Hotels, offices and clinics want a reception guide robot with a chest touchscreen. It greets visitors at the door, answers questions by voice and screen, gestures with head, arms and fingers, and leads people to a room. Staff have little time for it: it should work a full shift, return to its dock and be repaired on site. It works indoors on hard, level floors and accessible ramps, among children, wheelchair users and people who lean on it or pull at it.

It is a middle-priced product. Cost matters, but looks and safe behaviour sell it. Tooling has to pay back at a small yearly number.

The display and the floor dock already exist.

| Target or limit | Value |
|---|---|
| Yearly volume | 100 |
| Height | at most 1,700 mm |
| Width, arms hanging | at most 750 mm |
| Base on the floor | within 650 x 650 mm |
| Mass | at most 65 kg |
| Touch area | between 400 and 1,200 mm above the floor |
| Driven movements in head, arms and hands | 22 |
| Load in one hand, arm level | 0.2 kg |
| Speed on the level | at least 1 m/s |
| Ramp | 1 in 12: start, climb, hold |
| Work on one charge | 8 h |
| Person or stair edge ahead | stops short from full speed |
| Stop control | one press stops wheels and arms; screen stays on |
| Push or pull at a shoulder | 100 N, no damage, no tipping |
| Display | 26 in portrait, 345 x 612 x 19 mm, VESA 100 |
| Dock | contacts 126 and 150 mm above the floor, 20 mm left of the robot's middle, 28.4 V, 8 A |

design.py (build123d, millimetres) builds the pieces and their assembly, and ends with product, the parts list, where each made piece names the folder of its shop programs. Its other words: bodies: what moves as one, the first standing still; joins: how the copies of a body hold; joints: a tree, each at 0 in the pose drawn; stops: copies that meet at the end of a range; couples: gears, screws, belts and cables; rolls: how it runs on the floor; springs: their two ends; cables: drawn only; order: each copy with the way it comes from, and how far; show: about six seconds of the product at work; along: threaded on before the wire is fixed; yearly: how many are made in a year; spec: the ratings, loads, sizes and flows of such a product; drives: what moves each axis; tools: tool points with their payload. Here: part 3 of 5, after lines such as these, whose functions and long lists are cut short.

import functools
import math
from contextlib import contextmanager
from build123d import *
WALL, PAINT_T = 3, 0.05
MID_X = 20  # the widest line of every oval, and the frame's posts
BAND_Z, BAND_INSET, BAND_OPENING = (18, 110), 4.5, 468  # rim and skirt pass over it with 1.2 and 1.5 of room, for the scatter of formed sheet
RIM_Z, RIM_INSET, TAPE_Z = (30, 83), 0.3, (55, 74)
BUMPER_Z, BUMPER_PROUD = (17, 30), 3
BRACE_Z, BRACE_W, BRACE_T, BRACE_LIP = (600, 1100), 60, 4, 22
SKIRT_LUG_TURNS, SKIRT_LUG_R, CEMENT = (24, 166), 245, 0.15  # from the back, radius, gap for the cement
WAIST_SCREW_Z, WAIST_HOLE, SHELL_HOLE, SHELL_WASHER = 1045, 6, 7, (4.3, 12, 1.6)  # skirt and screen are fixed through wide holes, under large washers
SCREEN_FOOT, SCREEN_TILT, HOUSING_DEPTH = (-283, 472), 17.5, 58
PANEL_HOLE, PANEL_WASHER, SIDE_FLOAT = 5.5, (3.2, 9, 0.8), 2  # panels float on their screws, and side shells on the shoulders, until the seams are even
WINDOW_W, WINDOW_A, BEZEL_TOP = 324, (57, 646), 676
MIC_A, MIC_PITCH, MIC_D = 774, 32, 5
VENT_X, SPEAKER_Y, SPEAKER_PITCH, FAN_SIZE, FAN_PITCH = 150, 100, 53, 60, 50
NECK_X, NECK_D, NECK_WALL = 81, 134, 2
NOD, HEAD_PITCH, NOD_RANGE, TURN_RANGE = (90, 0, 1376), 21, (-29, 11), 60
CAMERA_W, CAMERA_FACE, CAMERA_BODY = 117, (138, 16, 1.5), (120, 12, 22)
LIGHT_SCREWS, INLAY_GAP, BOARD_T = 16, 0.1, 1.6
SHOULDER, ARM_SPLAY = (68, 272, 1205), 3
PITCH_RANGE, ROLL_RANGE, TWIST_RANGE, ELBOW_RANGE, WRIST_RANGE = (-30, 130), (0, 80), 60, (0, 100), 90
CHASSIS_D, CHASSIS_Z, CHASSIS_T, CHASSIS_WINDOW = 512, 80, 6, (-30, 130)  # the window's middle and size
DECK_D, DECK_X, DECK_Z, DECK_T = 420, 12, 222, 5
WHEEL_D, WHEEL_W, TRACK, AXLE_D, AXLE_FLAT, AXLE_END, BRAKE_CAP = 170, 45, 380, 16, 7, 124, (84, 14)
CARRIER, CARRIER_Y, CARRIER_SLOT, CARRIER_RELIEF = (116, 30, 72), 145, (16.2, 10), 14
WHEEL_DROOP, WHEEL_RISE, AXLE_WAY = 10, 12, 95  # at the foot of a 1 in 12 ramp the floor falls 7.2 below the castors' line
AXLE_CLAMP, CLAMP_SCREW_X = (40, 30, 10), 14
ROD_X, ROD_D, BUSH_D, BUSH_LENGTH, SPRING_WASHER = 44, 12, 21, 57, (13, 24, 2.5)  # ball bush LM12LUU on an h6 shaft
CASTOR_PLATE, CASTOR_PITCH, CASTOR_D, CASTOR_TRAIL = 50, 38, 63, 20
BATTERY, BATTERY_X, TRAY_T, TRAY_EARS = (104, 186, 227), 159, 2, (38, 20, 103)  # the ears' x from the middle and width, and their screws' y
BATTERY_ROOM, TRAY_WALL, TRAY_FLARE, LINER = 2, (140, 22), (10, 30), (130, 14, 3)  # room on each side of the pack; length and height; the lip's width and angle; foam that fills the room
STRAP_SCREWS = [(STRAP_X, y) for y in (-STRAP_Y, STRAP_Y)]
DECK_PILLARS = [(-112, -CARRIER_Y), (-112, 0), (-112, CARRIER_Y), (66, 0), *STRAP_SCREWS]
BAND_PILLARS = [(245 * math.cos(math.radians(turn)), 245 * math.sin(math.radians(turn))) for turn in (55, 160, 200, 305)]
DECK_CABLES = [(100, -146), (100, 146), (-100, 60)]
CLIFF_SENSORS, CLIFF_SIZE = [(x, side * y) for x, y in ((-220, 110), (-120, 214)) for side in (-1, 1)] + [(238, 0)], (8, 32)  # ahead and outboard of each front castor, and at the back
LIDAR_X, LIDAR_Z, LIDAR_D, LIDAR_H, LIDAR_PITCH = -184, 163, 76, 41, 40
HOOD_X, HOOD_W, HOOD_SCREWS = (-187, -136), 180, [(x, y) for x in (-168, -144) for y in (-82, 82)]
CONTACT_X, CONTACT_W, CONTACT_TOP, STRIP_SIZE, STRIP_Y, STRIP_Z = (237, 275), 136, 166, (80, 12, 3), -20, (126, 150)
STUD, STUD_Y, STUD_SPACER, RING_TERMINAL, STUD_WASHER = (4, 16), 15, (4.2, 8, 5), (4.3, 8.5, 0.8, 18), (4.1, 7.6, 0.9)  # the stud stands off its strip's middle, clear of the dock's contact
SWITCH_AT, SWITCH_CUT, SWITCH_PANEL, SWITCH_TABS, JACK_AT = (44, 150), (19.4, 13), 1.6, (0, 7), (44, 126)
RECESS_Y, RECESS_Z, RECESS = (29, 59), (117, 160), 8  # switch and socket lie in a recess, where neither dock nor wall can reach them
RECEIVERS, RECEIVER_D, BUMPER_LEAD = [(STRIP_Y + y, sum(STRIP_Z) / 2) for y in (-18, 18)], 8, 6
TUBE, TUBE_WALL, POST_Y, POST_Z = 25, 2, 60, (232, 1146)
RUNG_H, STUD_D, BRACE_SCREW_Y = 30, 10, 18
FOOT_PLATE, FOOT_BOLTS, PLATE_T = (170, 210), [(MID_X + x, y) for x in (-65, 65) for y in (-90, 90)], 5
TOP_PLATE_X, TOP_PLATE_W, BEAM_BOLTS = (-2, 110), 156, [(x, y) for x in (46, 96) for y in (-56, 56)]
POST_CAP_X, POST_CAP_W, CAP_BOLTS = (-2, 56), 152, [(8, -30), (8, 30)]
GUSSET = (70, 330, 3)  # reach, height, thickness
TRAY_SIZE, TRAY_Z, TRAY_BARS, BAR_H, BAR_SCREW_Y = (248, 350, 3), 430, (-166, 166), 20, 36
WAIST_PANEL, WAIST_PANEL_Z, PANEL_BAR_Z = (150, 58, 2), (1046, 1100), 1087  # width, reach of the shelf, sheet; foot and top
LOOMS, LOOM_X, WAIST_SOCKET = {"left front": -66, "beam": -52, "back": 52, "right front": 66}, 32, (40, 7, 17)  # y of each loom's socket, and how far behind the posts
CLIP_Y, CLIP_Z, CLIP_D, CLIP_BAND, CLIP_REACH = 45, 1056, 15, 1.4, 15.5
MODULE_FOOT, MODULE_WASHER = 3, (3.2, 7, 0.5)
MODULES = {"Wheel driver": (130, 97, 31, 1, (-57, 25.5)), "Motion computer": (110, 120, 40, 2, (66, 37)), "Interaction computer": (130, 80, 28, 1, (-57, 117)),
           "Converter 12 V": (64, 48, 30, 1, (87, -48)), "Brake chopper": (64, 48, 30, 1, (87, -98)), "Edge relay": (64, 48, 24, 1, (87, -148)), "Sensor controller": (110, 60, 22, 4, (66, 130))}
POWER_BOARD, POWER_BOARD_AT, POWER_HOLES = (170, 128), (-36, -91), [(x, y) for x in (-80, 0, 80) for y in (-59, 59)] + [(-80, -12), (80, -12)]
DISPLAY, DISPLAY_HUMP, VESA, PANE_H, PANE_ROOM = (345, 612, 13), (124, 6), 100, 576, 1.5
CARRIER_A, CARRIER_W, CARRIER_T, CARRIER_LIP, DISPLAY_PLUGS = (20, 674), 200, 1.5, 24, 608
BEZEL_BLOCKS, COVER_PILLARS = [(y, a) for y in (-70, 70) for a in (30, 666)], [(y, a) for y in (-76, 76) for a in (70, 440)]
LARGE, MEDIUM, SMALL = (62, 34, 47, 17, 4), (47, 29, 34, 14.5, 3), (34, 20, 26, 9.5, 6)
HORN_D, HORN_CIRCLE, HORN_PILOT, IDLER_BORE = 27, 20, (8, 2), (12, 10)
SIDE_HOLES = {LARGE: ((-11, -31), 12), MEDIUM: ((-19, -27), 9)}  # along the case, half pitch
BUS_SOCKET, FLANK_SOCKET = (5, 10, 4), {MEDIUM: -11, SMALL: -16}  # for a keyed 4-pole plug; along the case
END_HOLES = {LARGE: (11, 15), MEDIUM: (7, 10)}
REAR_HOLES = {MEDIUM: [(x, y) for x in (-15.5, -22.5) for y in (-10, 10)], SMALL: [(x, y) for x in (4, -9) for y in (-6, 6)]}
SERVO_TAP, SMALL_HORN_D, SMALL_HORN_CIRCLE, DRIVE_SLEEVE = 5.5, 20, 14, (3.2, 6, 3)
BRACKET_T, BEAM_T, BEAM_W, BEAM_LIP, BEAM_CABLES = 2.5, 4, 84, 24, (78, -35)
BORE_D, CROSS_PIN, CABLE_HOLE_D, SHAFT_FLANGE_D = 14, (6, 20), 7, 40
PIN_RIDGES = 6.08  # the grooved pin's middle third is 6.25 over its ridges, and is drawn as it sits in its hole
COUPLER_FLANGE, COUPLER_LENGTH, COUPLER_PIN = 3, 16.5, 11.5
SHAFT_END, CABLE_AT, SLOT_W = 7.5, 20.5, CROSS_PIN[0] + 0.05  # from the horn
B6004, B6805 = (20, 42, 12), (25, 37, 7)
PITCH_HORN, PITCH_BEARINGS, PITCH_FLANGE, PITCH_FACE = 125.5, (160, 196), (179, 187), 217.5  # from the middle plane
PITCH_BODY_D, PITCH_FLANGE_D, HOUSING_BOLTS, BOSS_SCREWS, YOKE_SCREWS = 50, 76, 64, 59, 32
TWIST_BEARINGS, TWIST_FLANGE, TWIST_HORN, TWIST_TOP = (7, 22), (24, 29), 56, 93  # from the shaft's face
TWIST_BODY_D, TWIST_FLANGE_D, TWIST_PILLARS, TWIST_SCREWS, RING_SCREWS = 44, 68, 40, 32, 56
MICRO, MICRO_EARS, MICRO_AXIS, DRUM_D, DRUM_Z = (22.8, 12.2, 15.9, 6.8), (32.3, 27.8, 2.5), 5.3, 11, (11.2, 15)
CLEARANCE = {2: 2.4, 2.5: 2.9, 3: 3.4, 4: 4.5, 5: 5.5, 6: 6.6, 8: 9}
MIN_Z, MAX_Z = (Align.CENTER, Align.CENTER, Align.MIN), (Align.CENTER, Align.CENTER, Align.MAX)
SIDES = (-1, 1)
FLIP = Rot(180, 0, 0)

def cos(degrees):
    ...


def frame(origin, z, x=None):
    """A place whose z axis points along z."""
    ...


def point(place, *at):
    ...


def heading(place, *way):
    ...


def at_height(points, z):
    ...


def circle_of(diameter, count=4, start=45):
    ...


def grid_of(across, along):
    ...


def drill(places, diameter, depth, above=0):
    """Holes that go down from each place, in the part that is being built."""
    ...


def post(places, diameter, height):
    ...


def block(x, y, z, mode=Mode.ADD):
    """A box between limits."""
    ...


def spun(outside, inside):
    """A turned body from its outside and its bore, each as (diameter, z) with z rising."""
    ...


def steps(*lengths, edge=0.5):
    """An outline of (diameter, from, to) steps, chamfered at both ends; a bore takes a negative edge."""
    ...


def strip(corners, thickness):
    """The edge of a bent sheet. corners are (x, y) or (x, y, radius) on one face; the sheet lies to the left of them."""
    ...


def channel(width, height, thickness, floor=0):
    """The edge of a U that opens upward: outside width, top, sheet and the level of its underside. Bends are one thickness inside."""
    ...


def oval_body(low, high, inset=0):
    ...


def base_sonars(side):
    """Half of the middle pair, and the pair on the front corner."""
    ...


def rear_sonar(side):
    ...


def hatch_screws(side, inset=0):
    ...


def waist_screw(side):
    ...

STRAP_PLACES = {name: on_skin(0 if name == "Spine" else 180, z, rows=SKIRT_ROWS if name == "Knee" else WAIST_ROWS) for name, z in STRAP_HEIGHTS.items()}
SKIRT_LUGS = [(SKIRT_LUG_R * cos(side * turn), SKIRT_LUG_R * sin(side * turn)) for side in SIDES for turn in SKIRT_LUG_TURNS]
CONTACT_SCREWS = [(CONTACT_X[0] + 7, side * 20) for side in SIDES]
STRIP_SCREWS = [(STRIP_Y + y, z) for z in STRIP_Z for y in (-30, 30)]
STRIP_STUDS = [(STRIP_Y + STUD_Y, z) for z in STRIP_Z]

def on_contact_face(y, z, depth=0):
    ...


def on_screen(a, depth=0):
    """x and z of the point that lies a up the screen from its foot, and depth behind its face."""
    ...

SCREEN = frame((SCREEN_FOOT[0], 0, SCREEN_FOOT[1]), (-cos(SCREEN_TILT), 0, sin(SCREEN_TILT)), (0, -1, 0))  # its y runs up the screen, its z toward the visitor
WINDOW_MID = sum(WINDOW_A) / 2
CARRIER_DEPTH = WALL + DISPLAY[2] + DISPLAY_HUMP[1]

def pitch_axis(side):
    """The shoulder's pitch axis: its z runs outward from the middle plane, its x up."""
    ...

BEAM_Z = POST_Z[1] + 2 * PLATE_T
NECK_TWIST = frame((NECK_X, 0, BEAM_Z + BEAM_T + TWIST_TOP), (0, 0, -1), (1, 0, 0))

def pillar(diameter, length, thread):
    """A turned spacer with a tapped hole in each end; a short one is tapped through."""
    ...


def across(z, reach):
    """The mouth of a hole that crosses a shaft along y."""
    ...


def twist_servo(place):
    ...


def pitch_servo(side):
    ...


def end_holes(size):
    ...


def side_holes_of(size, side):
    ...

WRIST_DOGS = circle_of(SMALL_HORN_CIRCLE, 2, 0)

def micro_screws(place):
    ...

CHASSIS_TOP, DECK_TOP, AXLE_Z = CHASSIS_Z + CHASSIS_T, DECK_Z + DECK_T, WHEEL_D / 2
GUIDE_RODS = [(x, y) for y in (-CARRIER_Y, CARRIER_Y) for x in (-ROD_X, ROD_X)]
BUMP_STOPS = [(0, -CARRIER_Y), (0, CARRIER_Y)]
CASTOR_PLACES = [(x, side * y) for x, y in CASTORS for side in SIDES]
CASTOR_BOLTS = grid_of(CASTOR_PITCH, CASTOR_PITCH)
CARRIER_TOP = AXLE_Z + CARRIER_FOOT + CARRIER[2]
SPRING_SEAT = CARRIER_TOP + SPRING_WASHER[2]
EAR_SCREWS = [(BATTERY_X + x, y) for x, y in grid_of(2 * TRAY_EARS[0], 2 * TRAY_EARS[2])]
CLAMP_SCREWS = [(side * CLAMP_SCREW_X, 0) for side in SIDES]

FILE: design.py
def make_post():
    with BuildPart() as tube:
        with BuildSketch():
            RectangleRounded(TUBE, TUBE, 2 * TUBE_WALL)
            RectangleRounded(TUBE - 2 * TUBE_WALL, TUBE - 2 * TUBE_WALL, TUBE_WALL, mode=Mode.SUBTRACT)
        extrude(amount=POST_Z[1] - POST_Z[0])
    return tube.part


def make_gusset():
    reach, height, thickness = GUSSET
    with BuildPart() as gusset:
        with BuildSketch():
            Polygon((0, 0), (0, height), (-8, height), (-reach, 8), (-reach, 0), align=None)
        extrude(amount=thickness)
    return gusset.part


def make_rung():
    """Its wide holes take up the scatter of the welded frame and of the braces' bends."""
    with BuildPart() as rung:
        Box(2 * POST_Y - TUBE, RUNG_H, PLATE_T, align=MIN_Z)
        drill([Pos(side * BRACE_SCREW_Y, 0, PLATE_T) for side in SIDES], SHELL_HOLE, PLATE_T)
    return rung.part


def make_tray_bar():
    """Two carry the electronics tray, and a third the waist panel."""
    with BuildPart() as bar:
        Box(2 * POST_Y - TUBE, BAR_H, PLATE_T, align=MAX_Z)
        drill([Pos(side * BAR_SCREW_Y, 0) for side in SIDES], 5, PLATE_T)
    return bar.part


STUD_LENGTH = round(waist_screw(1).position.Y - WALL - POST_Y - TUBE / 2 - 0.75, 1)


def make_waist_stud():
    with BuildPart() as stud:
        add(spun(steps((STUD_D, -STUD_LENGTH, 0)), [(0, -STUD_LENGTH), (0, 0)]))
        drill([Pos()], 4, 13)
    return stud.part


def make_post_cap():
    """Joins the posts' ends, and is small enough for the skirt's waist to pass over it."""
    front, back = POST_CAP_X
    with BuildPart() as plate:
        with BuildSketch():
            with Locations(((front + back) / 2, 0)):
                RectangleRounded(back - front, POST_CAP_W, 6)
        extrude(amount=PLATE_T)
        drill(at_height(BEAM_BOLTS[:2] + CAP_BOLTS, PLATE_T), 5, PLATE_T)
    return plate.part


def make_top_plate():
    """Bolted on the posts' cap once the skirt is on."""
    front, back = TOP_PLATE_X
    with BuildPart() as plate:
        with BuildSketch():
            with Locations(((front + back) / 2, 0)):
                RectangleRounded(back - front, TOP_PLATE_W, 6)
            with Locations((back, 0)):
                RectangleRounded(2 * (back - NECK_X + 31), 2 * abs(BEAM_CABLES[1]) + 26, 8, mode=Mode.SUBTRACT)  # room for the neck drive's screws and the cables
        extrude(amount=PLATE_T)
        drill(at_height(BEAM_BOLTS[:2] + CAP_BOLTS, PLATE_T), CLEARANCE[5], PLATE_T)
        drill(at_height(BEAM_BOLTS[2:], PLATE_T), 5, PLATE_T)
    return plate.part


TRAY = frame((MID_X + TUBE / 2, 0, TRAY_Z), (1, 0, 0), (0, 1, 0))
TRAY_SCREWS = [(side * BAR_SCREW_Y, z) for side in SIDES for z in TRAY_BARS]
PANEL_FACE = TRAY * Pos(0, -TRAY_Z, WAIST_PANEL[2])
PANEL_SCREWS = [PANEL_FACE * Pos(side * BAR_SCREW_Y, PANEL_BAR_Z) for side in SIDES]
CLIPS = [PANEL_FACE * Pos(side * CLIP_Y, CLIP_Z) * Rot(0, 0, 90 + 90 * side) for side in SIDES]
WAIST_SOCKETS = {loom: Pos(TRAY.position.X + LOOM_X, y, WAIST_PANEL_Z[1]) for loom, y in LOOMS.items()}
POWER_SCREWS = [(POWER_BOARD_AT[0] + x, POWER_BOARD_AT[1] + y) for x, y in POWER_HOLES]


def module_holes(name):
    length, width = MODULES[name][:2]
    return grid_of(length - 8, width - 12)


def module_sockets(name):
    length, width, height, rows, _ = MODULES[name]
    count = (length - 18) // 11
    return [Pos((k - (count - 1) / 2) * 11, 8 + 11 * row - width / 2, height) for row in range(rows) for k in range(count)]


def make_electronics_tray():
    width, height, thickness = TRAY_SIZE
    with BuildPart() as tray:
        with BuildSketch():
            RectangleRounded(width, height, 10)
        extrude(amount=thickness)
        drill(at_height(TRAY_SCREWS, thickness), CLEARANCE[5], thickness)
        drill(at_height(POWER_SCREWS + [(size[4][0] + x, size[4][1] + y) for name, size in MODULES.items() for x, y in module_holes(name)], thickness), 3, thickness)
    return tray.part


def make_waist_panel():
    """The main harness hangs from it in two clips, and ends in its four sockets. Screen, shoulders and back are unplugged here, with only the back shell off."""
    (width, reach, thickness), (foot, top), x = WAIST_PANEL, WAIST_PANEL_Z, TRAY.position.X
    with BuildPart() as panel:
        extrude(Plane.XZ * strip([(x + reach, top), (x, top, 2 * thickness), (x, foot)], thickness), width / 2, both=True)
        fillet(panel.edges().filter_by(Axis.Z).group_by(Axis.X)[-1] + panel.edges().filter_by(Axis.X).group_by(Axis.Z)[0], 4)
        with Locations(*WAIST_SOCKETS.values()):
            Box(WAIST_SOCKET[0] + 0.3, WAIST_SOCKET[1] + 0.3, thickness, align=MAX_Z, mode=Mode.SUBTRACT)
        drill(PANEL_SCREWS + [clip * Pos(CLIP_REACH, 0) for clip in CLIPS], CLEARANCE[5], thickness)
    return panel.part


def make_power_board():
    with BuildPart() as board:
        with BuildSketch():
            RectangleRounded(*POWER_BOARD, 3)
        extrude(amount=BOARD_T)
        drill(at_height(POWER_HOLES, BOARD_T), 3.2, BOARD_T)
    return board.part


# The screen's carrier is built in the screen's own axes.
CARRIER_BACK = CARRIER_DEPTH + CARRIER_T
VESA_SCREWS = [(y, WINDOW_MID + a) for y, a in grid_of(VESA, VESA)]  # VESA 100


def brace_root(z):
    """How far up the screen the underside of a brace meets the carrier's back."""
    return (z - on_screen(0, CARRIER_BACK)[1]) / cos(SCREEN_TILT)


def brace_screws(z):
    return [(side * BRACE_SCREW_Y, brace_root(z) - BRACE_LIP + 9) for side in SIDES]


def rung_screws(z):
    return [frame((MID_X - TUBE / 2, side * BRACE_SCREW_Y, z + BRACE_LIP - 7), (1, 0, 0)) for side in SIDES]


def make_screen_carrier():
    low, high = CARRIER_A
    with BuildPart() as carrier:
        extrude(Plane((0, low, -CARRIER_DEPTH), (1, 0, 0), (0, 1, 0)) * channel(CARRIER_W, CARRIER_LIP, CARRIER_T), high - low, (0, 1, 0))
        with BuildSketch(Plane.XY.offset(-CARRIER_DEPTH)):
            for a, height in ((218, 110), (WINDOW_MID, 70), (DISPLAY_PLUGS - 40, 124)):
                with Locations((0, a)):
                    RectangleRounded(2 * VESA - (70 if a != WINDOW_MID else 130), height, 12)
        extrude(amount=-CARRIER_T, mode=Mode.SUBTRACT)
        drill(at_height(VESA_SCREWS + COVER_PILLARS + BEZEL_BLOCKS, -CARRIER_DEPTH), CLEARANCE[4], CARRIER_T)
        drill(at_height([at for z in BRACE_Z for at in brace_screws(z)], -CARRIER_DEPTH), CLEARANCE[4], CARRIER_T)
    return carrier.part


def brace(z):
    """Joins the screen's carrier to a rung of the frame."""
    rung, root = MID_X - TUBE / 2, brace_root(z + BRACE_T)
    corner, toe = on_screen(root, CARRIER_BACK), on_screen(brace_root(z) - BRACE_LIP, CARRIER_BACK)
    with BuildPart() as strut:
        extrude(Plane.XZ * strip([(rung - BRACE_T, z + BRACE_LIP), (rung - BRACE_T, z + BRACE_T, BRACE_T), (*corner, 2 * BRACE_T), toe], BRACE_T), BRACE_W / 2, both=True)
        drill(rung_screws(z), 4, BRACE_T)
        drill([SCREEN * place for place in at_height(brace_screws(z), -CARRIER_BACK)], 4, BRACE_T)
    return strut.part


def make_lower_brace():
    return brace(BRACE_Z[0])


def make_upper_brace():
    return brace(BRACE_Z[1])

def make_cover_pillar():
    return pillar(8, HOUSING_DEPTH - WALL - CARRIER_BACK, 4)


# ================================================================ Bought parts

# (standard, thread): (head's diameter, head's height, key)
HEADS = {("ISO4762", 2.5): (4.5, 2.5, 2), ("ISO4762", 3): (5.5, 3, 2.5), ("ISO4762", 4): (7, 4, 3), ("ISO4762", 5): (8.5, 5, 4), ("ISO4762", 6): (10, 6, 5),
         ("ISO7380", 3): (5.7, 1.65, 2), ("ISO7380", 4): (7.6, 2.2, 2.5), ("ISO7380", 5): (9.5, 2.75, 3), ("ISO7380", 6): (10.5, 3.3, 4),
         ("ISO10642", 3): (6.7, 1.86, 2), ("ISO4017", 8): (13, 5.3, 0),
         ("TAPPING", 2.2): (4.2, 1.83, 1.4), ("TAPPING", 2.9): (5.5, 2.41, 2), ("TAPPING", 3.9): (7.4, 3.24, 2.6)}


def make_screw(standard, d, length):
    head, height, key = HEADS[standard, d]
    tip = [(0.2 * d, -length), (d, 0.8 * d - length)] if standard == "TAPPING" else [(0.76 * d, -length), (d, 0.12 * d - length)]
    outline = {"ISO4762": [(d, 0), (head, 0), (head, 0.9 * height), (0.9 * head, height)],
               "ISO7380": [(d, 0), (head, 0), (head, 0.15 * height), (0.8 * head, 0.62 * height), (0.45 * head, height)],
               "TAPPING": [(d, 0), (head, 0), (head, 0.58 * height), (0.66 * head, height)],
               "ISO10642": [(d, -height), (head, 0)]}.get(standard, [(d, 0)])
    with BuildPart() as screw:
        add(spun(tip + outline, [(0, -length), (0, outline[-1][1])]))
        with BuildSketch(Plane.XY.offset(outline[-1][1])):
            RegularPolygon((key or head) / 2, 6, major_radius=False)
        extrude(amount=-0.45 * d if key else height, mode=Mode.SUBTRACT if key else Mode.ADD)
    return screw.part


def make_nut(d, across_flats, height):
    with BuildPart() as nut:
        with BuildSketch():
            RegularPolygon(across_flats / 2, 6, major_radius=False)
            Circle(d / 2, mode=Mode.SUBTRACT)
        extrude(amount=height)
    return nut.part


def make_pin(d, length):
    return spun(steps((d, 0, length), edge=d / 10), [(0, 0), (0, length)])


def make_grooved_pin():
    d, length = CROSS_PIN
    return spun(steps((d, 0, length / 3), (PIN_RIDGES, length / 3, 2 * length / 3), (d, 2 * length / 3, length), edge=d / 10), [(0, 0), (0, length)])


def make_washer(bore, outside, thickness):
    return spun([(outside, 0), (outside, thickness)], [(bore, 0), (bore, thickness)])


def make_ball_bush():
    """With its end seals, and the two grooves for retaining rings."""
    d, near, far = BUSH_D - 0.04, 5.5, BUSH_LENGTH - 5.5
    return spun(steps((d, 0, near), (20, near, near + 1.3), (d, near + 1.3, far - 1.3), (20, far - 1.3, far), (d, far, BUSH_LENGTH), edge=0.4), steps((ROD_D + 0.04, 0, BUSH_LENGTH), edge=-0.5))


def make_cable_clip():
    """The harness runs along y, and the screw stands at +x."""
    radius, legs = CLIP_D / 2 + CLIP_BAND, 2 * CLIP_BAND + 0.2
    with BuildPart() as clip:
        with BuildSketch(Plane.XZ):
            Rectangle(CLIP_REACH + 6, legs, align=Align.MIN)
            with Locations((0, radius)):
                Circle(radius)
                Circle(CLIP_D / 2, mode=Mode.SUBTRACT)
        extrude(amount=6, both=True)
        fillet(clip.edges().filter_by(Axis.Z).group_by(Axis.X)[-1], 4.8)
        drill([Pos(CLIP_REACH, 0, legs)], 5.3, legs)
    return clip.part


def make_waist_socket():
    """Its origin lies on the panel, into which it snaps from above."""
    (length, width, height), under_panel = WAIST_SOCKET, -WAIST_PANEL[2] - 0.1
    with BuildPart() as body:
        Box(length, width, height)
        Box(length + 6, width + 2, 1.5, align=MIN_Z)
        with BuildSketch(Plane.XZ):
            Polygon((length / 2, under_panel), (length / 2, -7), (length / 2 + 0.8, under_panel), align=None)  # the catches
            mirror(about=Plane.YZ)
        extrude(amount=2, both=True)
        with BuildSketch(Plane.YZ):
            Polygon((width / 2, 5.5), (width / 2 + 0.7, 5.5), (width / 2, 8), align=None)  # the ramp for the plug's latch
        extrude(amount=2, both=True)
        block((1 - length / 2, length / 2 - 1), (1 - width / 2, width / 2 - 1), (1.5, height), Mode.SUBTRACT)
    return body.part


def make_waist_plug():
    """It has its socket's origin."""
    length, width, height = WAIST_SOCKET
    with BuildPart() as body:
        block((1.1 - length / 2, length / 2 - 1.1), (1.1 - width / 2, width / 2 - 1.1), (1.5, height))
        block((-length / 2, length / 2), (-width / 2, width / 2), (height / 2, height))
        with BuildSketch(Plane.YZ.shift_origin((0, width / 2, 0))):
            Polygon((0, height), (0, height - 2), (0.9, height - 2), (0.9, 5.4), (0.1, 5.4), (0.9, 3.4), (1.9, 3.4), (1.9, height), align=None)  # the latch
        extrude(amount=2.5, both=True)
    return body.part


def make_sleeve(bore, outside, length):
    return spun(steps((outside, 0, length), edge=0.2), steps((bore, 0, length), edge=-0.2))


def make_grommet(hole, plate):
    return spun(steps((hole + 1.6, -2, 0), (hole, 0, plate), (hole + 4, plate, plate + 2)), steps((hole - min(4, 3 * hole / 8), -2, plate + 2), edge=-0.5))


def make_inner_ring(bearing, land):
    return spun([(land, 0), (land, bearing[2])], steps((bearing[0], 0, bearing[2]), edge=-0.3))


def make_outer_ring(bearing, land):
    """With its balls and shields."""
    _, outer, width = bearing
    return spun(steps((outer, 0, width), edge=0.3), [(outer - 3.5, 0), (outer - 3.5, 0.3), (land + 0.6, 0.3), (land + 0.6, width - 0.3), (outer - 3.5, width - 0.3), (outer - 3.5, width)])


def make_circlip(groove, width, lug):
    with BuildPart() as clip:
        with BuildSketch():
            with Locations((0, 0.2 * width)):
                Circle(groove / 2 + 0.8 * width)
            with Locations((0, -0.3 * groove)):
                Rectangle(12, groove, align=(Align.CENTER, Align.MAX))
            Circle(groove / 2 + lug, mode=Mode.INTERSECT)
            Circle(groove / 2, mode=Mode.SUBTRACT)
            Rectangle(4, groove, align=(Align.CENTER, Align.MAX), mode=Mode.SUBTRACT)
        extrude(amount=1.2)
        drill([Pos(side * 4, 2.8 - groove / 2 - lug, 1.2) for side in SIDES], 2, 1.2)
    return clip.part


def servo_holes(size):
    """The mouths of a servo case's M3 holes."""
    sides = [place for side in SIDES for place in side_holes_of(size, side)] if size in SIDE_HOLES else []
    ends = end_holes(size) if size in END_HOLES else []
    return sides + ends + [Pos(x, y, -size[2] / 2) * FLIP for x, y in REAR_HOLES.get(size, [])]


def horn_holes(size):
    return [turn * Pos(x, y, size[2] / 2 + size[4]) for turn in (Pos(), FLIP) for x, y in circle_of(HORN_CIRCLE)]


def servo_sockets(size):
    """The mouths of a servo's two bus sockets. The large servo has one in its far end and one in its hollow idler; the others have one in each flank."""
    if size == LARGE:
        return [frame((size[3] - size[0], 0, 0), (-1, 0, 0), (0, 1, 0)), Pos(0, 0, IDLER_BORE[1] - size[2] / 2 - size[4]) * FLIP]
    return [frame((FLANK_SOCKET[size], side * size[1] / 2, 0), (0, side, 0), (1, 0, 0)) for side in SIDES]


def make_servo_case(size):
    length, width, height, axis, _ = size
    with BuildPart() as case:
        block((axis - length, axis), (-width / 2, width / 2), (-height / 2, height / 2))
        chamfer(case.edges().filter_by(Axis.Z).group_by(Axis.X)[-1], axis / 3)
        chamfer(case.edges().filter_by(Axis.Z).group_by(Axis.X)[0], 1.5)
        drill([Pos(0, 0, height / 2)], *((10.2, 8) if size == SMALL else (HORN_D - 2.2, height)))
        drill(servo_holes(size), 3, SERVO_TAP)
        with Locations(*servo_sockets(size)):
            Box(*BUS_SOCKET, align=MAX_Z, mode=Mode.SUBTRACT)
    return case.part


def make_servo_output(size):
    """The output shaft with the horn on one side, and the idler horn on the other; each end runs in a ball bearing in the case."""
    half, horn = size[2] / 2, size[4]
    with BuildPart() as output:
        add(spun(steps((HORN_D, -half - horn, -half - 0.3), (HORN_D - 2.4, -half - 0.3, half + 0.3), (HORN_D, half + 0.3, half + horn), edge=0.3), [(0, -half - horn), (0, half + horn)]))
        drill(horn_holes(size), 3, 7.5)
        drill([Pos(0, 0, half + horn)], HORN_PILOT[0], HORN_PILOT[1] + 0.5)
        if size == LARGE:
            drill([Pos(0, 0, -half - horn) * FLIP], IDLER_BORE[0], IDLER_BORE[1] + BUS_SOCKET[2])
    return output.part


SMALL_HORN_HOLES = at_height(WRIST_DOGS, SMALL[2] / 2 + SMALL[4])


def make_small_servo_output():
    half = SMALL[2] / 2
    with BuildPart() as output:
        add(spun(steps((10, half - 7.9, half + 0.3), (SMALL_HORN_D, half + 0.3, half + SMALL[4])), [(0, half - 7.9), (0, half + SMALL[4])]))
        drill(SMALL_HORN_HOLES, 3, SMALL[4] - 0.3)
    return output.part


def make_micro_servo():
    """Its origin is the middle of the ears' underside."""
    length, width, below, above = MICRO
    with BuildPart() as case:
        block((-length / 2, length / 2), (-width / 2, width / 2), (-below, above))
        Box(MICRO_EARS[0], width, MICRO_EARS[2], align=MIN_Z)
        post([Pos(MICRO_AXIS, 0, above)], width - 0.6, 4)
        drill([Pos(MICRO_AXIS, 0, above + 4)], 5, 4)
        drill(micro_screws(Pos()), CLEARANCE[2], MICRO_EARS[2])
    return case.part


def make_finger_supply():
    """A potted converter with a micro servo's ears. The arm's bus is plugged into its face."""
    length, width, below, _ = MICRO
    with BuildPart() as case:
        block((-length / 2, length / 2), (-width / 2, width / 2), (-below, 0))
        Box(MICRO_EARS[0], width, MICRO_EARS[2], align=MIN_Z)
        with Locations((0, 0, MICRO_EARS[2])):
            Box(*BUS_SOCKET, align=MAX_Z, mode=Mode.SUBTRACT)
        drill(micro_screws(Pos()), CLEARANCE[2], MICRO_EARS[2])
    return case.part


def make_micro_drum():
    low, high = DRUM_Z
    return spun([(4.8, MICRO[3] + 0.1), (4.8, low), (DRUM_D, low), (DRUM_D, low + 0.7), (DRUM_D - 2, low + 0.9), (DRUM_D - 2, high - 0.9), (DRUM_D, high - 0.7), (DRUM_D, high)], [(0, MICRO[3] + 0.1), (0, high)])


def make_hub_stator():
    """Axle and windings of a hub motor. z runs outward from the wheel's middle; the axle's flat is toward +x."""
    end, collar = AXLE_END - TRACK / 2, CARRIER_Y + CARRIER[1] / 2 - TRACK / 2
    with BuildPart() as stator:
        add(spun(steps((AXLE_D, end, collar), (24, collar, 1 - WHEEL_W / 2), (110, 1 - WHEEL_W / 2, 14)), [(8, end), (8, collar), (0, collar), (0, 14)]))
        block((AXLE_FLAT, AXLE_D), (-AXLE_D, AXLE_D), (end, collar), Mode.SUBTRACT)
    return stator.part


def make_hub_rotor():
    """Magnets, rim and tyre, and the cap over the spring-applied brake."""
    half = WHEEL_W / 2
    with BuildPart() as rotor:
        Cylinder(WHEEL_D / 2, WHEEL_W)
        fillet(rotor.edges().filter_by(GeomType.CIRCLE), 12)
        drill([Pos(0, 0, -half) * FLIP], 110.3, half + 14.15)
        drill([Pos(0, 0, half)], 116, 3)
        post([Pos(0, 0, half - 3)], BRAKE_CAP[0], BRAKE_CAP[1] + 3)
    return rotor.part


def make_castor_plate():
    with BuildPart() as plate:
        with BuildSketch():
            RectangleRounded(CASTOR_PLATE, CASTOR_PLATE, 5)
        extrude(amount=-2)
        post([Pos(0, 0, -5.8)], 37, 3.8)
        post([Pos(0, 0, -12)], 8, 7)
        drill(at_height(CASTOR_BOLTS, 0), 5.3, 2)
    return plate.part


CASTOR_AXLE = frame((CASTOR_TRAIL, 0, CASTOR_D / 2 - CHASSIS_Z), (0, 1, 0))


def make_castor_fork():
    axle = CASTOR_AXLE.position
    with BuildPart() as fork:
        extrude(Plane((0, 0, -10), (0, 1, 0), (-1, 0, 0)) * channel(28, 50, 2), 40, both=True)
        with BuildSketch(Plane.XZ):
            Polygon((-20, -10), (-20, -16), (axle.X - 6, axle.Z - 5), (axle.X + 8, axle.Z), (20, -16), (20, -10), align=None)
            with Locations((axle.X, axle.Z)):
                Circle(8)
        extrude(amount=20, both=True, mode=Mode.INTERSECT)
        post([Pos(0, 0, -10)], 40, 4.1)
        drill([Pos()], 8.2, 13)
        post([CASTOR_AXLE * Pos(0, 0, -14)], 6, 28)
    return fork.part


def make_castor_wheel():
    with BuildPart() as wheel:
        Cylinder(CASTOR_D / 2, 20)
        fillet(wheel.edges().filter_by(GeomType.CIRCLE), 3)
        Cylinder(7.5, 23.6)
        drill([Pos(0, 0, 13)], 6.2, 26)
    return wheel.part


def make_battery():
    with BuildPart() as pack:
        Box(*BATTERY, align=MIN_Z)
        fillet(pack.edges(), 3)
    return pack.part


def make_lidar():
    with BuildPart() as lidar:
        add(spun([(LIDAR_D, 0), (LIDAR_D, 18), (LIDAR_D - 4, 19), (LIDAR_D - 4, LIDAR_H - 3), (LIDAR_D - 10, LIDAR_H)], [(0, 0), (0, LIDAR_H)]))
        drill([place * FLIP for place in at_height(grid_of(LIDAR_PITCH, LIDAR_PITCH), 0)], 3, 7)
    return lidar.part


def make_sonar(body, ring):
    """A parking sensor's probe: it is bedded in its hole from outside, with silicone."""
    return spun([(body - 1, -16), (body - 0.2, -15), (body - 0.2, 0), (ring, 0), (ring, 0.6), (ring - 2, 1.6), (body - 4, 1.6), (body - 5, 0.8)], [(0, -16), (0, 0.8)])


def make_cliff_sensor():
    """It looks down at the floor."""
    return spun(steps((CLIFF_SIZE[0], 0, CLIFF_SIZE[1])), [(0, 0), (0, CLIFF_SIZE[1])])


def make_dock_receiver():
    return spun([(RECEIVER_D - 0.2, -12), (RECEIVER_D - 0.2, 0), (RECEIVER_D + 2, 0), (RECEIVER_D + 2, 1)], [(0, -12), (0, 1)])


def make_bumper():
    """The black edge under the rim: a rubber contact strip, stuck round the band."""
    with BuildPart() as edge:
        add(oval_body(*BUMPER_Z, -BUMPER_PROUD))
        add(oval_body(BUMPER_Z[0] - 2, BUMPER_Z[1] + 2, BAND_INSET - CEMENT), mode=Mode.SUBTRACT)
    return edge.part


def make_rim_tape():
    """Takes up the scatter between band and rim."""
    with BuildPart() as tape:
        add(oval_body(*TAPE_Z, RIM_INSET + WALL))
        add(oval_body(TAPE_Z[0] - 2, TAPE_Z[1] + 2, BAND_INSET), mode=Mode.SUBTRACT)
    return tape.part


def make_camera():
    with BuildPart() as camera:
        with BuildSketch():
            RectangleRounded(*CAMERA_FACE[:2], 5)
        extrude(amount=CAMERA_FACE[2])
        Box(*CAMERA_BODY, align=MAX_Z)
        drill([Pos(x, 0, CAMERA_FACE[2]) for x in (-38, 0, 38)], 8, 0.5)  # lenses and projector
    return camera.part


def make_microphones():
    with BuildPart() as array:
        Box(4 * MIC_PITCH, 10, 5, align=MAX_Z)
        drill([Pos((k - 1.5) * MIC_PITCH, 0) for k in range(4)], 2, 1)
    return array.part


def make_display_case():
    with BuildPart() as case:
        Box(*DISPLAY, align=MAX_Z)
        Box(DISPLAY_HUMP[0], DISPLAY_HUMP[0], DISPLAY[2] + DISPLAY_HUMP[1], align=MAX_Z)
        Box(WINDOW_W + 2 * PANE_ROOM, PANE_H + 2 * PANE_ROOM, 2, mode=Mode.SUBTRACT)
        drill([place * FLIP for place in at_height(grid_of(VESA, VESA), -DISPLAY[2] - DISPLAY_HUMP[1])], 4, 9)  # VESA 100
    return case.part


def make_display_panel():
    with BuildPart() as panel:
        Box(WINDOW_W, PANE_H, 1, align=MAX_Z)
    return panel.part


def make_module(name):
    length, width, height, rows, _ = MODULES[name]
    with BuildPart() as unit:
        Box(length, width, MODULE_FOOT, align=MIN_Z)
        Box(length - 16, width, height, align=MIN_Z)
        with Locations((0, 5 + 11 * rows, height)):
            with GridLocations(7, 0, int((length - 24) / 7), 1):
                Box(3.5, width, 8, mode=Mode.SUBTRACT)  # cooling fins
        with Locations(*module_sockets(name)):
            Box(8, 7, 12, mode=Mode.SUBTRACT)
        drill(at_height(module_holes(name), MODULE_FOOT), CLEARANCE[3], MODULE_FOOT)
    return unit.part


def make_speaker():
    """It stands on its face."""
    with BuildPart() as speaker:
        with BuildSketch():
            RectangleRounded(66, 66, 6)
        extrude(amount=2)
        add(spun([(60, 2), (30, 21), (45, 21), (45, 33)], [(0, 2), (0, 33)]))
        with Locations(Pos(0, 0, 0)):
            Cone(28, 9, 13, align=MIN_Z, mode=Mode.SUBTRACT)
        drill(at_height(grid_of(SPEAKER_PITCH, SPEAKER_PITCH), 2), 3.6, 2)
    return speaker.part


def make_fan():
    with BuildPart() as fan:
        with BuildSketch():
            RectangleRounded(FAN_SIZE, FAN_SIZE, 4)
            Circle(FAN_SIZE / 2 - 1.5, mode=Mode.SUBTRACT)
        extrude(amount=15)
        post([Pos()], 29, 14)
        Box(FAN_SIZE - 2, 4, 2, align=MIN_Z)
        with Locations(*[Rot(0, 0, 360 * k / 7) * Pos(20.5, 0, 8.4) * Rot(40, 0, 0) for k in range(7)]):
            Box(13.4, 14, 1)
        drill(at_height(grid_of(FAN_PITCH, FAN_PITCH), 15), 4.3, 15)
    return fan.part


def make_stop_body():
    return spun([(22, -13), (22, 0), (29.5, 0), (29.5, 10), (27.5, 11)], [(0, -13), (0, 5), (18.3, 5), (18.3, 11)])


def make_stop_head():
    with BuildPart() as head:
        post([Pos(0, 0, 20)], 40, 19)
        fillet(head.edges().group_by(Axis.Z)[-1], 9)
        post([Pos(0, 0, 10)], 18, 10)
    return head.part


def make_release_head():
    with BuildPart() as head:
        post([Pos(0, 0, 8)], 18, 3)
    return head.part


def make_stop_contacts():
    """The fixing ring with the two contact blocks."""
    with BuildPart() as contacts:
        post([Pos(0, 0, -19)], 29, 19 - WALL)
        block((-10, 10), (-19, 19), (-47, -19))
        drill([Pos(0, 0, -WALL)], 22, 13.5 - WALL)
    return contacts.part


ROCKER_PIVOT, ROCKER_TILT = Pos(0, 0, 1), 10


def make_main_switch():
    with BuildPart() as switch:
        with BuildSketch():
            RectangleRounded(21, 15, 1)
        extrude(amount=2)
        Box(18.9, 12.7, 12.5, align=MAX_Z)
        with BuildSketch(Plane.XZ):
            Polygon((9.4, -0.8), (9.4, -8.1), (10.15, -2.9), align=None)  # the catches
            mirror(about=Plane.YZ)
        extrude(amount=2.9, both=True)
        block((-8.45, 8.45), (-5.65, 5.65), (-4.6, 2), Mode.SUBTRACT)
        drill([ROCKER_PIVOT * across(0, 6.1)], 1.3, 12.2)
        with Locations(*[(x, 0, -12.5) for x in SWITCH_TABS]):
            Box(0.8, 4.8, 7.5, align=MAX_Z)
    return switch.part


def make_main_switch_rocker():
    off = ROCKER_PIVOT * Rot(0, -ROCKER_TILT, 0)
    with BuildPart() as rocker:
        with BuildSketch(Plane(off * Location(Plane.XZ))):
            Circle(8.3)
            Polygon((0, 1.3), (-8.3, 2.8), (-8.3, -2), (8.3, -2), (8.3, 2.8), align=None, mode=Mode.INTERSECT)
        extrude(amount=5.5, both=True)
        post([off * across(0, -6.05)], 1.2, 12.1)
    return rocker.part


def make_ring_terminal():
    """Its lead leaves along x."""
    hole, ring, thickness, reach = RING_TERMINAL
    with BuildPart() as terminal:
        with BuildSketch():
            Circle(ring / 2)
            Rectangle(8, 3.4, align=(Align.MIN, Align.CENTER))
            Circle(hole / 2, mode=Mode.SUBTRACT)
        extrude(amount=thickness)
        post([frame((7.5, 0, 2), (1, 0, 0))], 4.9, reach - 7.5)
    return terminal.part


def make_charge_socket():
    return spun([(6.5, -13), (6.5, -8), (8, -8), (8, 0), (10, 0), (10, 2)], [(0, -13), (0, -7), (5.7, -7), (5.7, 2)])


# ================================================================ Where every copy sits, what it moves with, and the order of assembly

PLACES, BODIES, JOINS, ORDER, BENCH = {}, {"base": []}, [], [], []
JOINTS, DRIVES, COUPLES, SPRINGS, STOPS, TOOLS, ROUTES = [], [], [], [], [], [], []
# Thread-locked screws are bought with a nylon patch (DIN 267-28); no liquid lock is used, since it cracks ABS.
SCREW_NAMES = {"ISO4762": "Thread-locked cap screw", "ISO7380": "Thread-locked button screw", "ISO10642": "Thread-locked countersunk screw", "ISO4017": "Hexagon bolt", "TAPPING": "Tapping screw"}
SCREWS = {}
HAND = {-1: "left", 1: "right"}
UP, DOWN, AHEAD, BEHIND = (0, 0, 1), (0, 0, -1), (-1, 0, 0), (1, 0, 0)


def listed(vector):
    return [round(value, 5) + 0.0 for value in vector]


def out_of(place):
    return heading(place, 0, 0, 1)


def copy(name, place=Pos(), body="base"):
    PLACES.setdefault(name, []).append(place)
    BODIES.setdefault(body, []).append(f"{name}-{len(PLACES[name])}")
    return BODIES[body][-1]


def step(copies, way=None, travel=0, **more):
    """Adds a step to the group that is on the bench, or to the robot itself."""
    (BENCH[-1] if BENCH else ORDER).append({"put": copies, **({"from": listed(way), "travel": travel} if travel else {}), **more})


def put(name, place=Pos(), body="base", way=None, travel=0, join=None):
    """One copy in a step of its own. It comes in along its own z unless a way is given; join is (other copy, kind)."""
    label = copy(name, place, body)
    step([label], way or out_of(place), travel)
    if join:
        JOINS.append([label, *join])
    return label


def put_all(name, places, body="base", way=None, travel=0, join=None):
    """Several copies; those that come from the same side share a step."""
    labels, batches = [copy(name, place, body) for place in places], {}
    for label, place in zip(labels, places):
        batches.setdefault(tuple(listed(way or out_of(place))), []).append(label)
        if join:
            JOINS.append([label, *join])
    for side, batch in batches.items():
        step(batch, side, travel)
    return labels


def screw(standard, d, length, places, body="base", sunk=0, plain=False):
    """A plain screw goes into a lock nut."""
    size = f"{d}x{length}" if standard == "TAPPING" else f"M{d}x{length}"
    name = f"{'Button screw' if plain else SCREW_NAMES[standard]} {size}"
    SCREWS[name] = f"{standard} {size}"
    return put_all(name, places, body, travel=length + sunk + 2)


def lifted(places, height):
    return [place * Pos(0, 0, height) for place in places]


def under(points, z):
    return [place * FLIP for place in at_height(points, z)]


def on(place, points, z=0):
    return [place * Pos(x, y, z) for x, y in points]


def turned_over(places):
    return [place * FLIP for place in places]


@contextmanager
def group(name, way=None, travel=0, **more):
    """What is built on the bench first, and then goes in as one."""
    BENCH.append([])
    yield
    ORDER.append({"group": name, "steps": BENCH.pop()})
    step([f"@{name}"], way, travel, **more)


def hinge(name, parent, child, at, axis, limits=None, **more):
    JOINTS.append({"name": name, "type": "hinge", "on": parent, "moves": child, "at": listed(at), "axis": listed(axis), **({"range": list(limits)} if limits else {}), **more})


def drive(joint, motor, rated, peak, speed, **more):
    DRIVES.append({"joint": joint, "by": motor, "rated": rated, "peak": peak, "speed": speed, **more})


def servo(kind, case, case_body, output, output_body, way=None, travel=0):
    pair = [copy(f"{kind} servo", case, case_body), copy(f"{kind} servo output", output, output_body)]
    step(pair, way, travel)
    return pair


def bearing(size, place, shaft_body, housing_body, way, travel):
    rings = [copy(f"Bearing {size} inner ring", place, shaft_body), copy(f"Bearing {size} outer ring", place, housing_body)]
    step(rings, way, travel)
    return rings


def bearing_pair(kind, size, place, seats, width, parent, child, way):
    """Builds a shaft up from its flange: bearing, spacer, housing, bearing. Each is pressed on by its inner ring; the outer rings slide into their seats, with retaining compound."""
    shaft = put(f"{kind} shaft", place, child)
    bearings = [bearing(size, place * Pos(0, 0, seats[0]), child, parent, way, 90)]
    put(f"{kind} spacer", place * Pos(0, 0, min(seats) + width), child, way, 80)
    housing = put(f"{kind} housing", place, parent, way, 90)
    bearings.append(bearing(size, place * Pos(0, 0, seats[1]), child, parent, way, 50))
    for inner, outer in bearings:
        JOINS.extend([[inner, shaft, "press"], [outer, housing, "glue"]])
    return shaft


def coupler(horn, body):
    """The servo is put on with its screws loose, so that the coupler's stem centres it in the shaft."""
    label = put("Coupler", horn, body, travel=10)
    put("Cross pin", horn * across(COUPLER_PIN, -CROSS_PIN[1] / 2), body, travel=26, join=(label, "press"))
    screw("ISO4762", 3, 8, on(horn, circle_of(HORN_CIRCLE), COUPLER_FLANGE), body)


def cable_bushes(place, z, faces, body, shaft):
    """They are slit, go round the leads that lie in the shaft, and line their holes."""
    put_all("Cable bush", [place * frame((0, face * BORE_D / 2, z), (0, face, 0)) for face in faces], body, travel=10, join=(shaft, "glue"))


def twist_drive(name, place, parent, child, cable_faces):
    """The drive of the neck's yaw and of each upper arm's twist. place is the shaft's face, with z toward the servo."""
    axis, horn, motor = out_of(place), place * Pos(0, 0, TWIST_HORN) * FLIP, twist_servo(place)
    pillars = grid_of(TWIST_PILLARS, TWIST_PILLARS)
    with group(f"{name} drive", -axis, 110):
        shaft = bearing_pair("Twist", 6805, place, TWIST_BEARINGS, B6805[2], parent, child, axis)
        put("Circlip 25", place * Pos(0, 0, TWIST_FLANGE[1] + 0.05), child, travel=25, join=(shaft, "snap"))
        cable_bushes(place, TWIST_HORN - CABLE_AT, cable_faces, child, shaft)
        put_all("Twist pillar", on(place, pillars, TWIST_FLANGE[1]), parent, travel=30)
        screw("ISO4762", 4, 12, turned_over(on(place, pillars, TWIST_FLANGE[0])), parent)
        with group(f"{name} servo", axis, 60):
            pair = servo("Medium", motor, parent, motor, child)
            coupler(horn, child)
    return pair


def twist_screws(place, depth, body):
    screw("ISO7380", 4, 12, on(place, grid_of(TWIST_PILLARS, TWIST_PILLARS), TWIST_TOP + depth), body)
    screw("ISO7380", 3, 6 if depth < 3 else 8, on(place, REAR_HOLES[MEDIUM], TWIST_TOP + depth), body)


def lay_out_chassis():
    put("Chassis plate", Pos(0, 0, CHASSIS_Z))
    for k, (x, y) in enumerate(CASTOR_PLACES, 1):
        place, fork, wheel = Pos(x, y, CHASSIS_Z), f"castor fork {k}", f"castor wheel {k}"
        step([copy("Castor plate", place), copy("Castor fork", place, fork), copy("Castor wheel", place * CASTOR_AXLE, wheel)], DOWN, 20)
        screw("ISO7380", 5, 8, turned_over(on(place, CASTOR_BOLTS, -2)), sunk=75)
        hinge(f"castor swivel {k}", "base", fork, place.position, UP)
        hinge(wheel, fork, wheel, (place * CASTOR_AXLE).position, (0, 1, 0))
    tray = put("Battery tray", Pos(BATTERY_X, 0, CHASSIS_TOP), travel=20)
    walls = [frame((BATTERY_X + side * (BATTERY[0] / 2 + BATTERY_ROOM), 0, CHASSIS_TOP + TRAY_WALL[1] / 2 + TRAY_T), (-side, 0, 0), (0, 1, 0)) for side in SIDES]
    put_all("Battery liner", walls, travel=10, join=(tray, "glue"))
    screw("ISO7380", 5, 8, at_height(EAR_SCREWS, CHASSIS_TOP + TRAY_T))
    for x, y in CLIFF_SENSORS:
        with group(f"cliff sensor at {x} {y}", UP, 30):
            put("Cliff sensor", Pos(x, y, CHASSIS_TOP + 8 - CLIFF_SIZE[1]))
            put("Sensor nut", Pos(x, y, CHASSIS_TOP), travel=12)
    put_all("Sensor nut", under(CLIFF_SENSORS, CHASSIS_Z), travel=24)
    for k, side in enumerate(SIDES, 1):
        name, middle, hub = HAND[side], Pos(0, side * CARRIER_Y, AXLE_Z), frame((0, side * TRACK / 2, AXLE_Z), (0, side, 0), UP)
        body, rods, clamp = f"{name} carrier", [(x, side * CARRIER_Y) for x in (-ROD_X, ROD_X)], middle * Pos(0, 0, -AXLE_D / 2)
        with group(f"{name} carrier", UP, 20):
            carrier = put("Wheel carrier", middle, body)
            put_all("Guide bush", at_height(rods, CARRIER_TOP - BUSH_LENGTH), body, travel=62, join=(carrier, "glue"))
            put_all("Guide rod", at_height(rods, CHASSIS_TOP), travel=75)
        screw("ISO4762", 6, 16, under(rods, CHASSIS_Z))
        motor = [copy("Hub motor stator", hub, body), copy("Hub motor wheel", hub, f"{name} wheel")]
        step(motor, DOWN, 175)
        put("Axle clamp", clamp, body, DOWN, 20)
        screw("ISO4762", 5, 25, turned_over(on(clamp, CLAMP_SCREWS, -AXLE_CLAMP[2])), body)
        put_all("Seat washer", at_height(rods, CARRIER_TOP), body, travel=75)
        for spring, (x, y) in zip(put_all("Wheel spring", at_height(rods, SPRING_SEAT), body, travel=75), rods):
            SPRINGS.append({"copy": spring, "from": [body, [x, y, SPRING_SEAT]], "to": ["base", [x, y, DECK_Z]]})
        JOINTS.append({"name": f"{name} suspension", "type": "slide", "on": "base", "moves": body, "at": listed(middle.position), "axis": list(UP), "range": [-WHEEL_DROOP, WHEEL_RISE]})
        STOPS.extend([{"joint": f"{name} suspension", "at": WHEEL_RISE, "between": [carrier, f"Bump stop-{k}"]}, {"joint": f"{name} suspension", "at": -WHEEL_DROOP, "between": [carrier, "Chassis plate-1"]}])
        hinge(f"{name} wheel", body, f"{name} wheel", hub.position, (0, -1, 0))
        drive(f"{name} wheel", motor, 5, 13, 675, brake=True)  # 1 m/s
    put_all("Deck pillar", at_height(DECK_PILLARS, CHASSIS_TOP), travel=30)
    screw("ISO4762", 6, 16, under(DECK_PILLARS, CHASSIS_Z))
    put_all("Band pillar", at_height(BAND_PILLARS, CHASSIS_TOP), travel=30)
    screw("ISO7380", 5, 12, under(BAND_PILLARS, CHASSIS_Z))
    with group("base band", UP, 220):
        band = put("Base band")
        put("Bumper", travel=100, join=(band, "glue"))
        tape = put("Rim tape", travel=100, join=(band, "glue"))
        put("Base rim", travel=100, join=(tape, "glue"))
    screw("ISO7380", 5, 12, at_height(BAND_PILLARS, BAND_Z[1]))


def lay_out_frame():
    with group("deck", UP, 120):
        put("Deck", Pos(0, 0, DECK_Z))
        put_all("Deck grommet", at_height(DECK_CABLES, DECK_Z), travel=10)
        put_all("Bump stop", under(BUMP_STOPS, DECK_Z), travel=20)
        screw("ISO4762", 6, 16, at_height(BUMP_STOPS, DECK_TOP))
        put("Lidar hood", way=DOWN, travel=20)
        screw("TAPPING", 3.9, 16, at_height(HOOD_SCREWS, DECK_TOP))
        with group("frame", UP, 20):
            foot = put("Foot plate", Pos(0, 0, DECK_TOP))
            posts = put_all("Post", [Pos(MID_X, side * POST_Y, POST_Z[0]) for side in SIDES], travel=20, join=(foot, "weld"))
            for side, upright in zip(SIDES, posts):
                gusset = put("Gusset", frame((MID_X - TUBE / 2, side * POST_Y + GUSSET[2] / 2, POST_Z[0]), (0, -1, 0), BEHIND), way=AHEAD, travel=90, join=(upright, "weld"))
                JOINS.append([gusset, foot, "weld"])
                put("Waist stud", waist_screw(side) * Pos(0, 0, -WALL - 0.5), travel=20, join=(upright, "weld"))
            across_posts = put_all("Rung", [frame((MID_X - TUBE / 2, 0, z + BRACE_LIP - 7), BEHIND, (0, 1, 0)) for z in BRACE_Z], way=AHEAD, travel=20)
            across_posts += put_all("Tray bar", [TRAY * Pos(0, z) for z in (*TRAY_BARS, PANEL_BAR_Z - TRAY_Z)], travel=20)
            across_posts.append(put("Post cap", Pos(0, 0, POST_Z[1]), travel=20))
            JOINS.extend([piece, upright, "weld"] for piece in across_posts for upright in posts)
        screw("ISO4017", 8, 25, at_height(FOOT_BOLTS, POST_Z[0]))
        put_all("Lock nut M8", under(FOOT_BOLTS, DECK_Z), travel=20)
    screw("ISO4762", 6, 16, at_height([at for at in GUIDE_RODS + DECK_PILLARS if at not in STRAP_SCREWS], DECK_TOP))


def lay_out_skirt():
    """The halves are cemented into one shell, with their straps, lugs and bosses, and it is lowered over the frame. Probes are bedded in silicone, which can be cut free."""
    def fit_out(side):
        name = HAND[side]
        half = put(f"Skirt {name}")
        for end in ("rear", "front"):
            put(f"{name.capitalize()} {end} lug", way=(0, -side, 0), travel=120, join=(half, "glue"))
        put_all("Hatch boss", hatch_screws(side, WALL + 0.05), way=(0, -side, 0), travel=100, join=(half, "glue"))
        put_all("Sonar probe", [*base_sonars(side), rear_sonar(side)], travel=20, join=(half, "glue"))
        return half

    with group("skirt", UP, 1080):
        left = fit_out(-1)
        straps = [put(f"{name} strap", place, way=(0, 1, 0), travel=40, join=(left, "glue")) for name, place in STRAP_PLACES.items()]
        with group("right skirt", (0, 1, 0), 60):
            right = fit_out(1)
        JOINS.extend([other, right, "glue"] for other in (left, *straps))
    put_all("Large washer", under(SKIRT_LUGS, BAND_Z[1] - WALL), travel=45)
    screw("TAPPING", 3.9, 16, under(SKIRT_LUGS, BAND_Z[1] - WALL - SHELL_WASHER[2]), sunk=40)
    put_all("Large washer", [waist_screw(side) for side in SIDES], travel=10)
    screw("ISO7380", 4, 12, lifted([waist_screw(side) for side in SIDES], SHELL_WASHER[2]))


def on_stud(at, height=0):
    """A place on a charge strip's stud, so far from the strip's back; its x points to the robot's left."""
    return on_contact_face(*at, height) * Rot(0, 180, 0)

def lay_out_contacts():
    """The block slides into the skirt's notch from behind and is screwed from below, through the chassis. It is changed with all shells in place."""
    with group("contact block", BEHIND, 60):
        box = put("Contact block")
        for k, at in enumerate(STRIP_STUDS, 1):
            with group(f"charge strip {k}", BEHIND, 20):
                bar = put("Charge strip", on_contact_face(STRIP_Y, at[1]))
                put("Terminal stud", on_stud(at, -STRIP_SIZE[2]), way=BEHIND, travel=20, join=(bar, "press"))
        screw("ISO4762", 3, 6, [on_contact_face(*at, WALL) * FLIP for at in STRIP_SCREWS])
        height = 0
        for name, thickness in (("Terminal spacer", STUD_SPACER[2]), ("Ring terminal", RING_TERMINAL[2]), ("Terminal washer", STUD_WASHER[2]), ("Terminal nut", 0)):
            put_all(name, [on_stud(at, height) for at in STRIP_STUDS], travel=40)
            height += thickness
        put_all("Dock receiver", [on_contact_face(*at) for at in RECEIVERS], travel=15, join=(box, "glue"))
        panel = on_contact_face(*SWITCH_AT, RECESS)
        switch = [copy("Main switch", panel), copy("Main switch rocker", panel * ROCKER_PIVOT * Rot(0, 2 * ROCKER_TILT, 0) * ROCKER_PIVOT.inverse(), "main switch")]
        step(switch, BEHIND, 32)
        JOINS.append([switch[0], box, "snap"])
        hinge("main switch", "base", "main switch", (panel * ROCKER_PIVOT).position, UP, (-2 * ROCKER_TILT, 0))
        put("Charge socket", on_contact_face(*JACK_AT, RECESS), travel=24)
        put("Socket nut", on_contact_face(*JACK_AT, RECESS + WALL) * FLIP, travel=14)
    screw("TAPPING", 3.9, 13, under(CONTACT_SCREWS, BAND_Z[1] - WALL), sunk=40)


def lay_out_electronics():
    """The tray goes in and out through the hatch."""
    with group("electronics", BEHIND, 250):
        face = TRAY * Pos(0, 0, TRAY_SIZE[2])
        put("Electronics tray", TRAY)
        for name, (*_, middle) in MODULES.items():
            put(name, face * Pos(*middle), travel=50)
            holes = on(face * Pos(*middle), module_holes(name), MODULE_FOOT)
            over_post = [hole for hole in holes if abs(abs(hole.position.Y) - POST_Y) < TUBE / 2]  # washers keep these screws' tips off the post
            put_all("Washer M3", over_post, travel=35)
            screw("ISO7380", 3, 6, [hole * Pos(0, 0, MODULE_WASHER[2] * (hole in over_post)) for hole in holes])
        put_all("Board spacer", on(face, POWER_SCREWS), travel=10)
        put("Power board", face * Pos(*POWER_BOARD_AT, 5), travel=50)
        screw("ISO7380", 3, 10, on(face, POWER_SCREWS, 5 + BOARD_T))
    screw("ISO7380", 5, 8, on(face, TRAY_SCREWS))


def lay_out_harness():
    """The main harness is clipped to its panel on the bench. It is let down through the waist after the skirt is on, and plugged to the tray through the hatch."""
    with group("harness", path=[[10, 0, 0], [0, 0, 34], [150, 0, 0]]):
        panel = put("Waist panel")
        put_all("Waist socket", list(WAIST_SOCKETS.values()), travel=12, join=(panel, "snap"))
        put_all("Cable clip", CLIPS, travel=20)
        screw("ISO7380", 5, 12, [clip * Pos(CLIP_REACH, 0, 2 * CLIP_BAND + 0.2) for clip in CLIPS], plain=True)
        put_all("Lock nut M5", [clip * Pos(CLIP_REACH, 0, -WAIST_PANEL[2]) * FLIP for clip in CLIPS], travel=10)
    screw("ISO7380", 5, 8, PANEL_SCREWS)


def lay_out_shoulders():
    """For service an arm comes off at the roll servo's horns, or whole with its bearings and side shell, after four bolts and one plug."""
    put("Top plate", Pos(0, 0, BEAM_Z - PLATE_T), travel=20)
    screw("ISO7380", 5, 10, at_height(CAP_BOLTS, BEAM_Z))
    with group("shoulder beam", UP, 30):
        put("Shoulder beam")
        put("Beam grommet", Pos(*BEAM_CABLES, BEAM_Z), travel=10)
        for side in SIDES:
            name, axis = HAND[side], pitch_axis(side)
            body, outward, horn = f"{name} shoulder", out_of(axis), axis * Pos(0, 0, PITCH_HORN)
            with group(f"{name} pitch servo", UP, 100):
                pair = servo("Large", pitch_servo(side), "base", pitch_servo(side), body)
                coupler(horn, body)
            screw("ISO7380", 3, 8, [pitch_servo(side) * place for place in lifted(end_holes(LARGE), BEAM_T)])
            with group(f"{name} pitch bearings", outward, 55):
                shaft = bearing_pair("Pitch", 6004, axis, PITCH_BEARINGS[::-1], B6004[2], "base", body, -outward)
                put("Circlip 20", axis * Pos(0, 0, PITCH_BEARINGS[0] - 0.05) * FLIP, body, travel=32, join=(shaft, "snap"))
                cable_bushes(axis, PITCH_HORN + CABLE_AT, [-side], body, shaft)
            screw("ISO4762", 5, 10, turned_over(on(axis, circle_of(HOUSING_BOLTS), PITCH_FLANGE[0] - BEAM_T)), sunk=30)
            hinge(f"{name} shoulder pitch", "base", body, point(axis, 0, 0, SHOULDER[1]), (0, 1, 0), PITCH_RANGE)
            drive(f"{name} shoulder pitch", pair, 8, 12, 60)
        pair = twist_drive("neck yaw", NECK_TWIST, "base", "neck", SIDES)
        twist_screws(NECK_TWIST, BEAM_T, "base")
        hinge("neck yaw", "base", "neck", NECK_TWIST.position, UP, (-TURN_RANGE, TURN_RANGE))
        drive("neck yaw", pair, 3, 4.5, 60)
    screw("ISO4762", 5, 16, at_height(BEAM_BOLTS[:2], BEAM_Z + BEAM_T))
    screw("ISO4762", 5, 10, at_height(BEAM_BOLTS[2:], BEAM_Z + BEAM_T))


def panel_screws(places):
    put_all("Panel washer", places, travel=5)
    screw("TAPPING", 2.9, 13, lifted(places, PANEL_WASHER[2]))
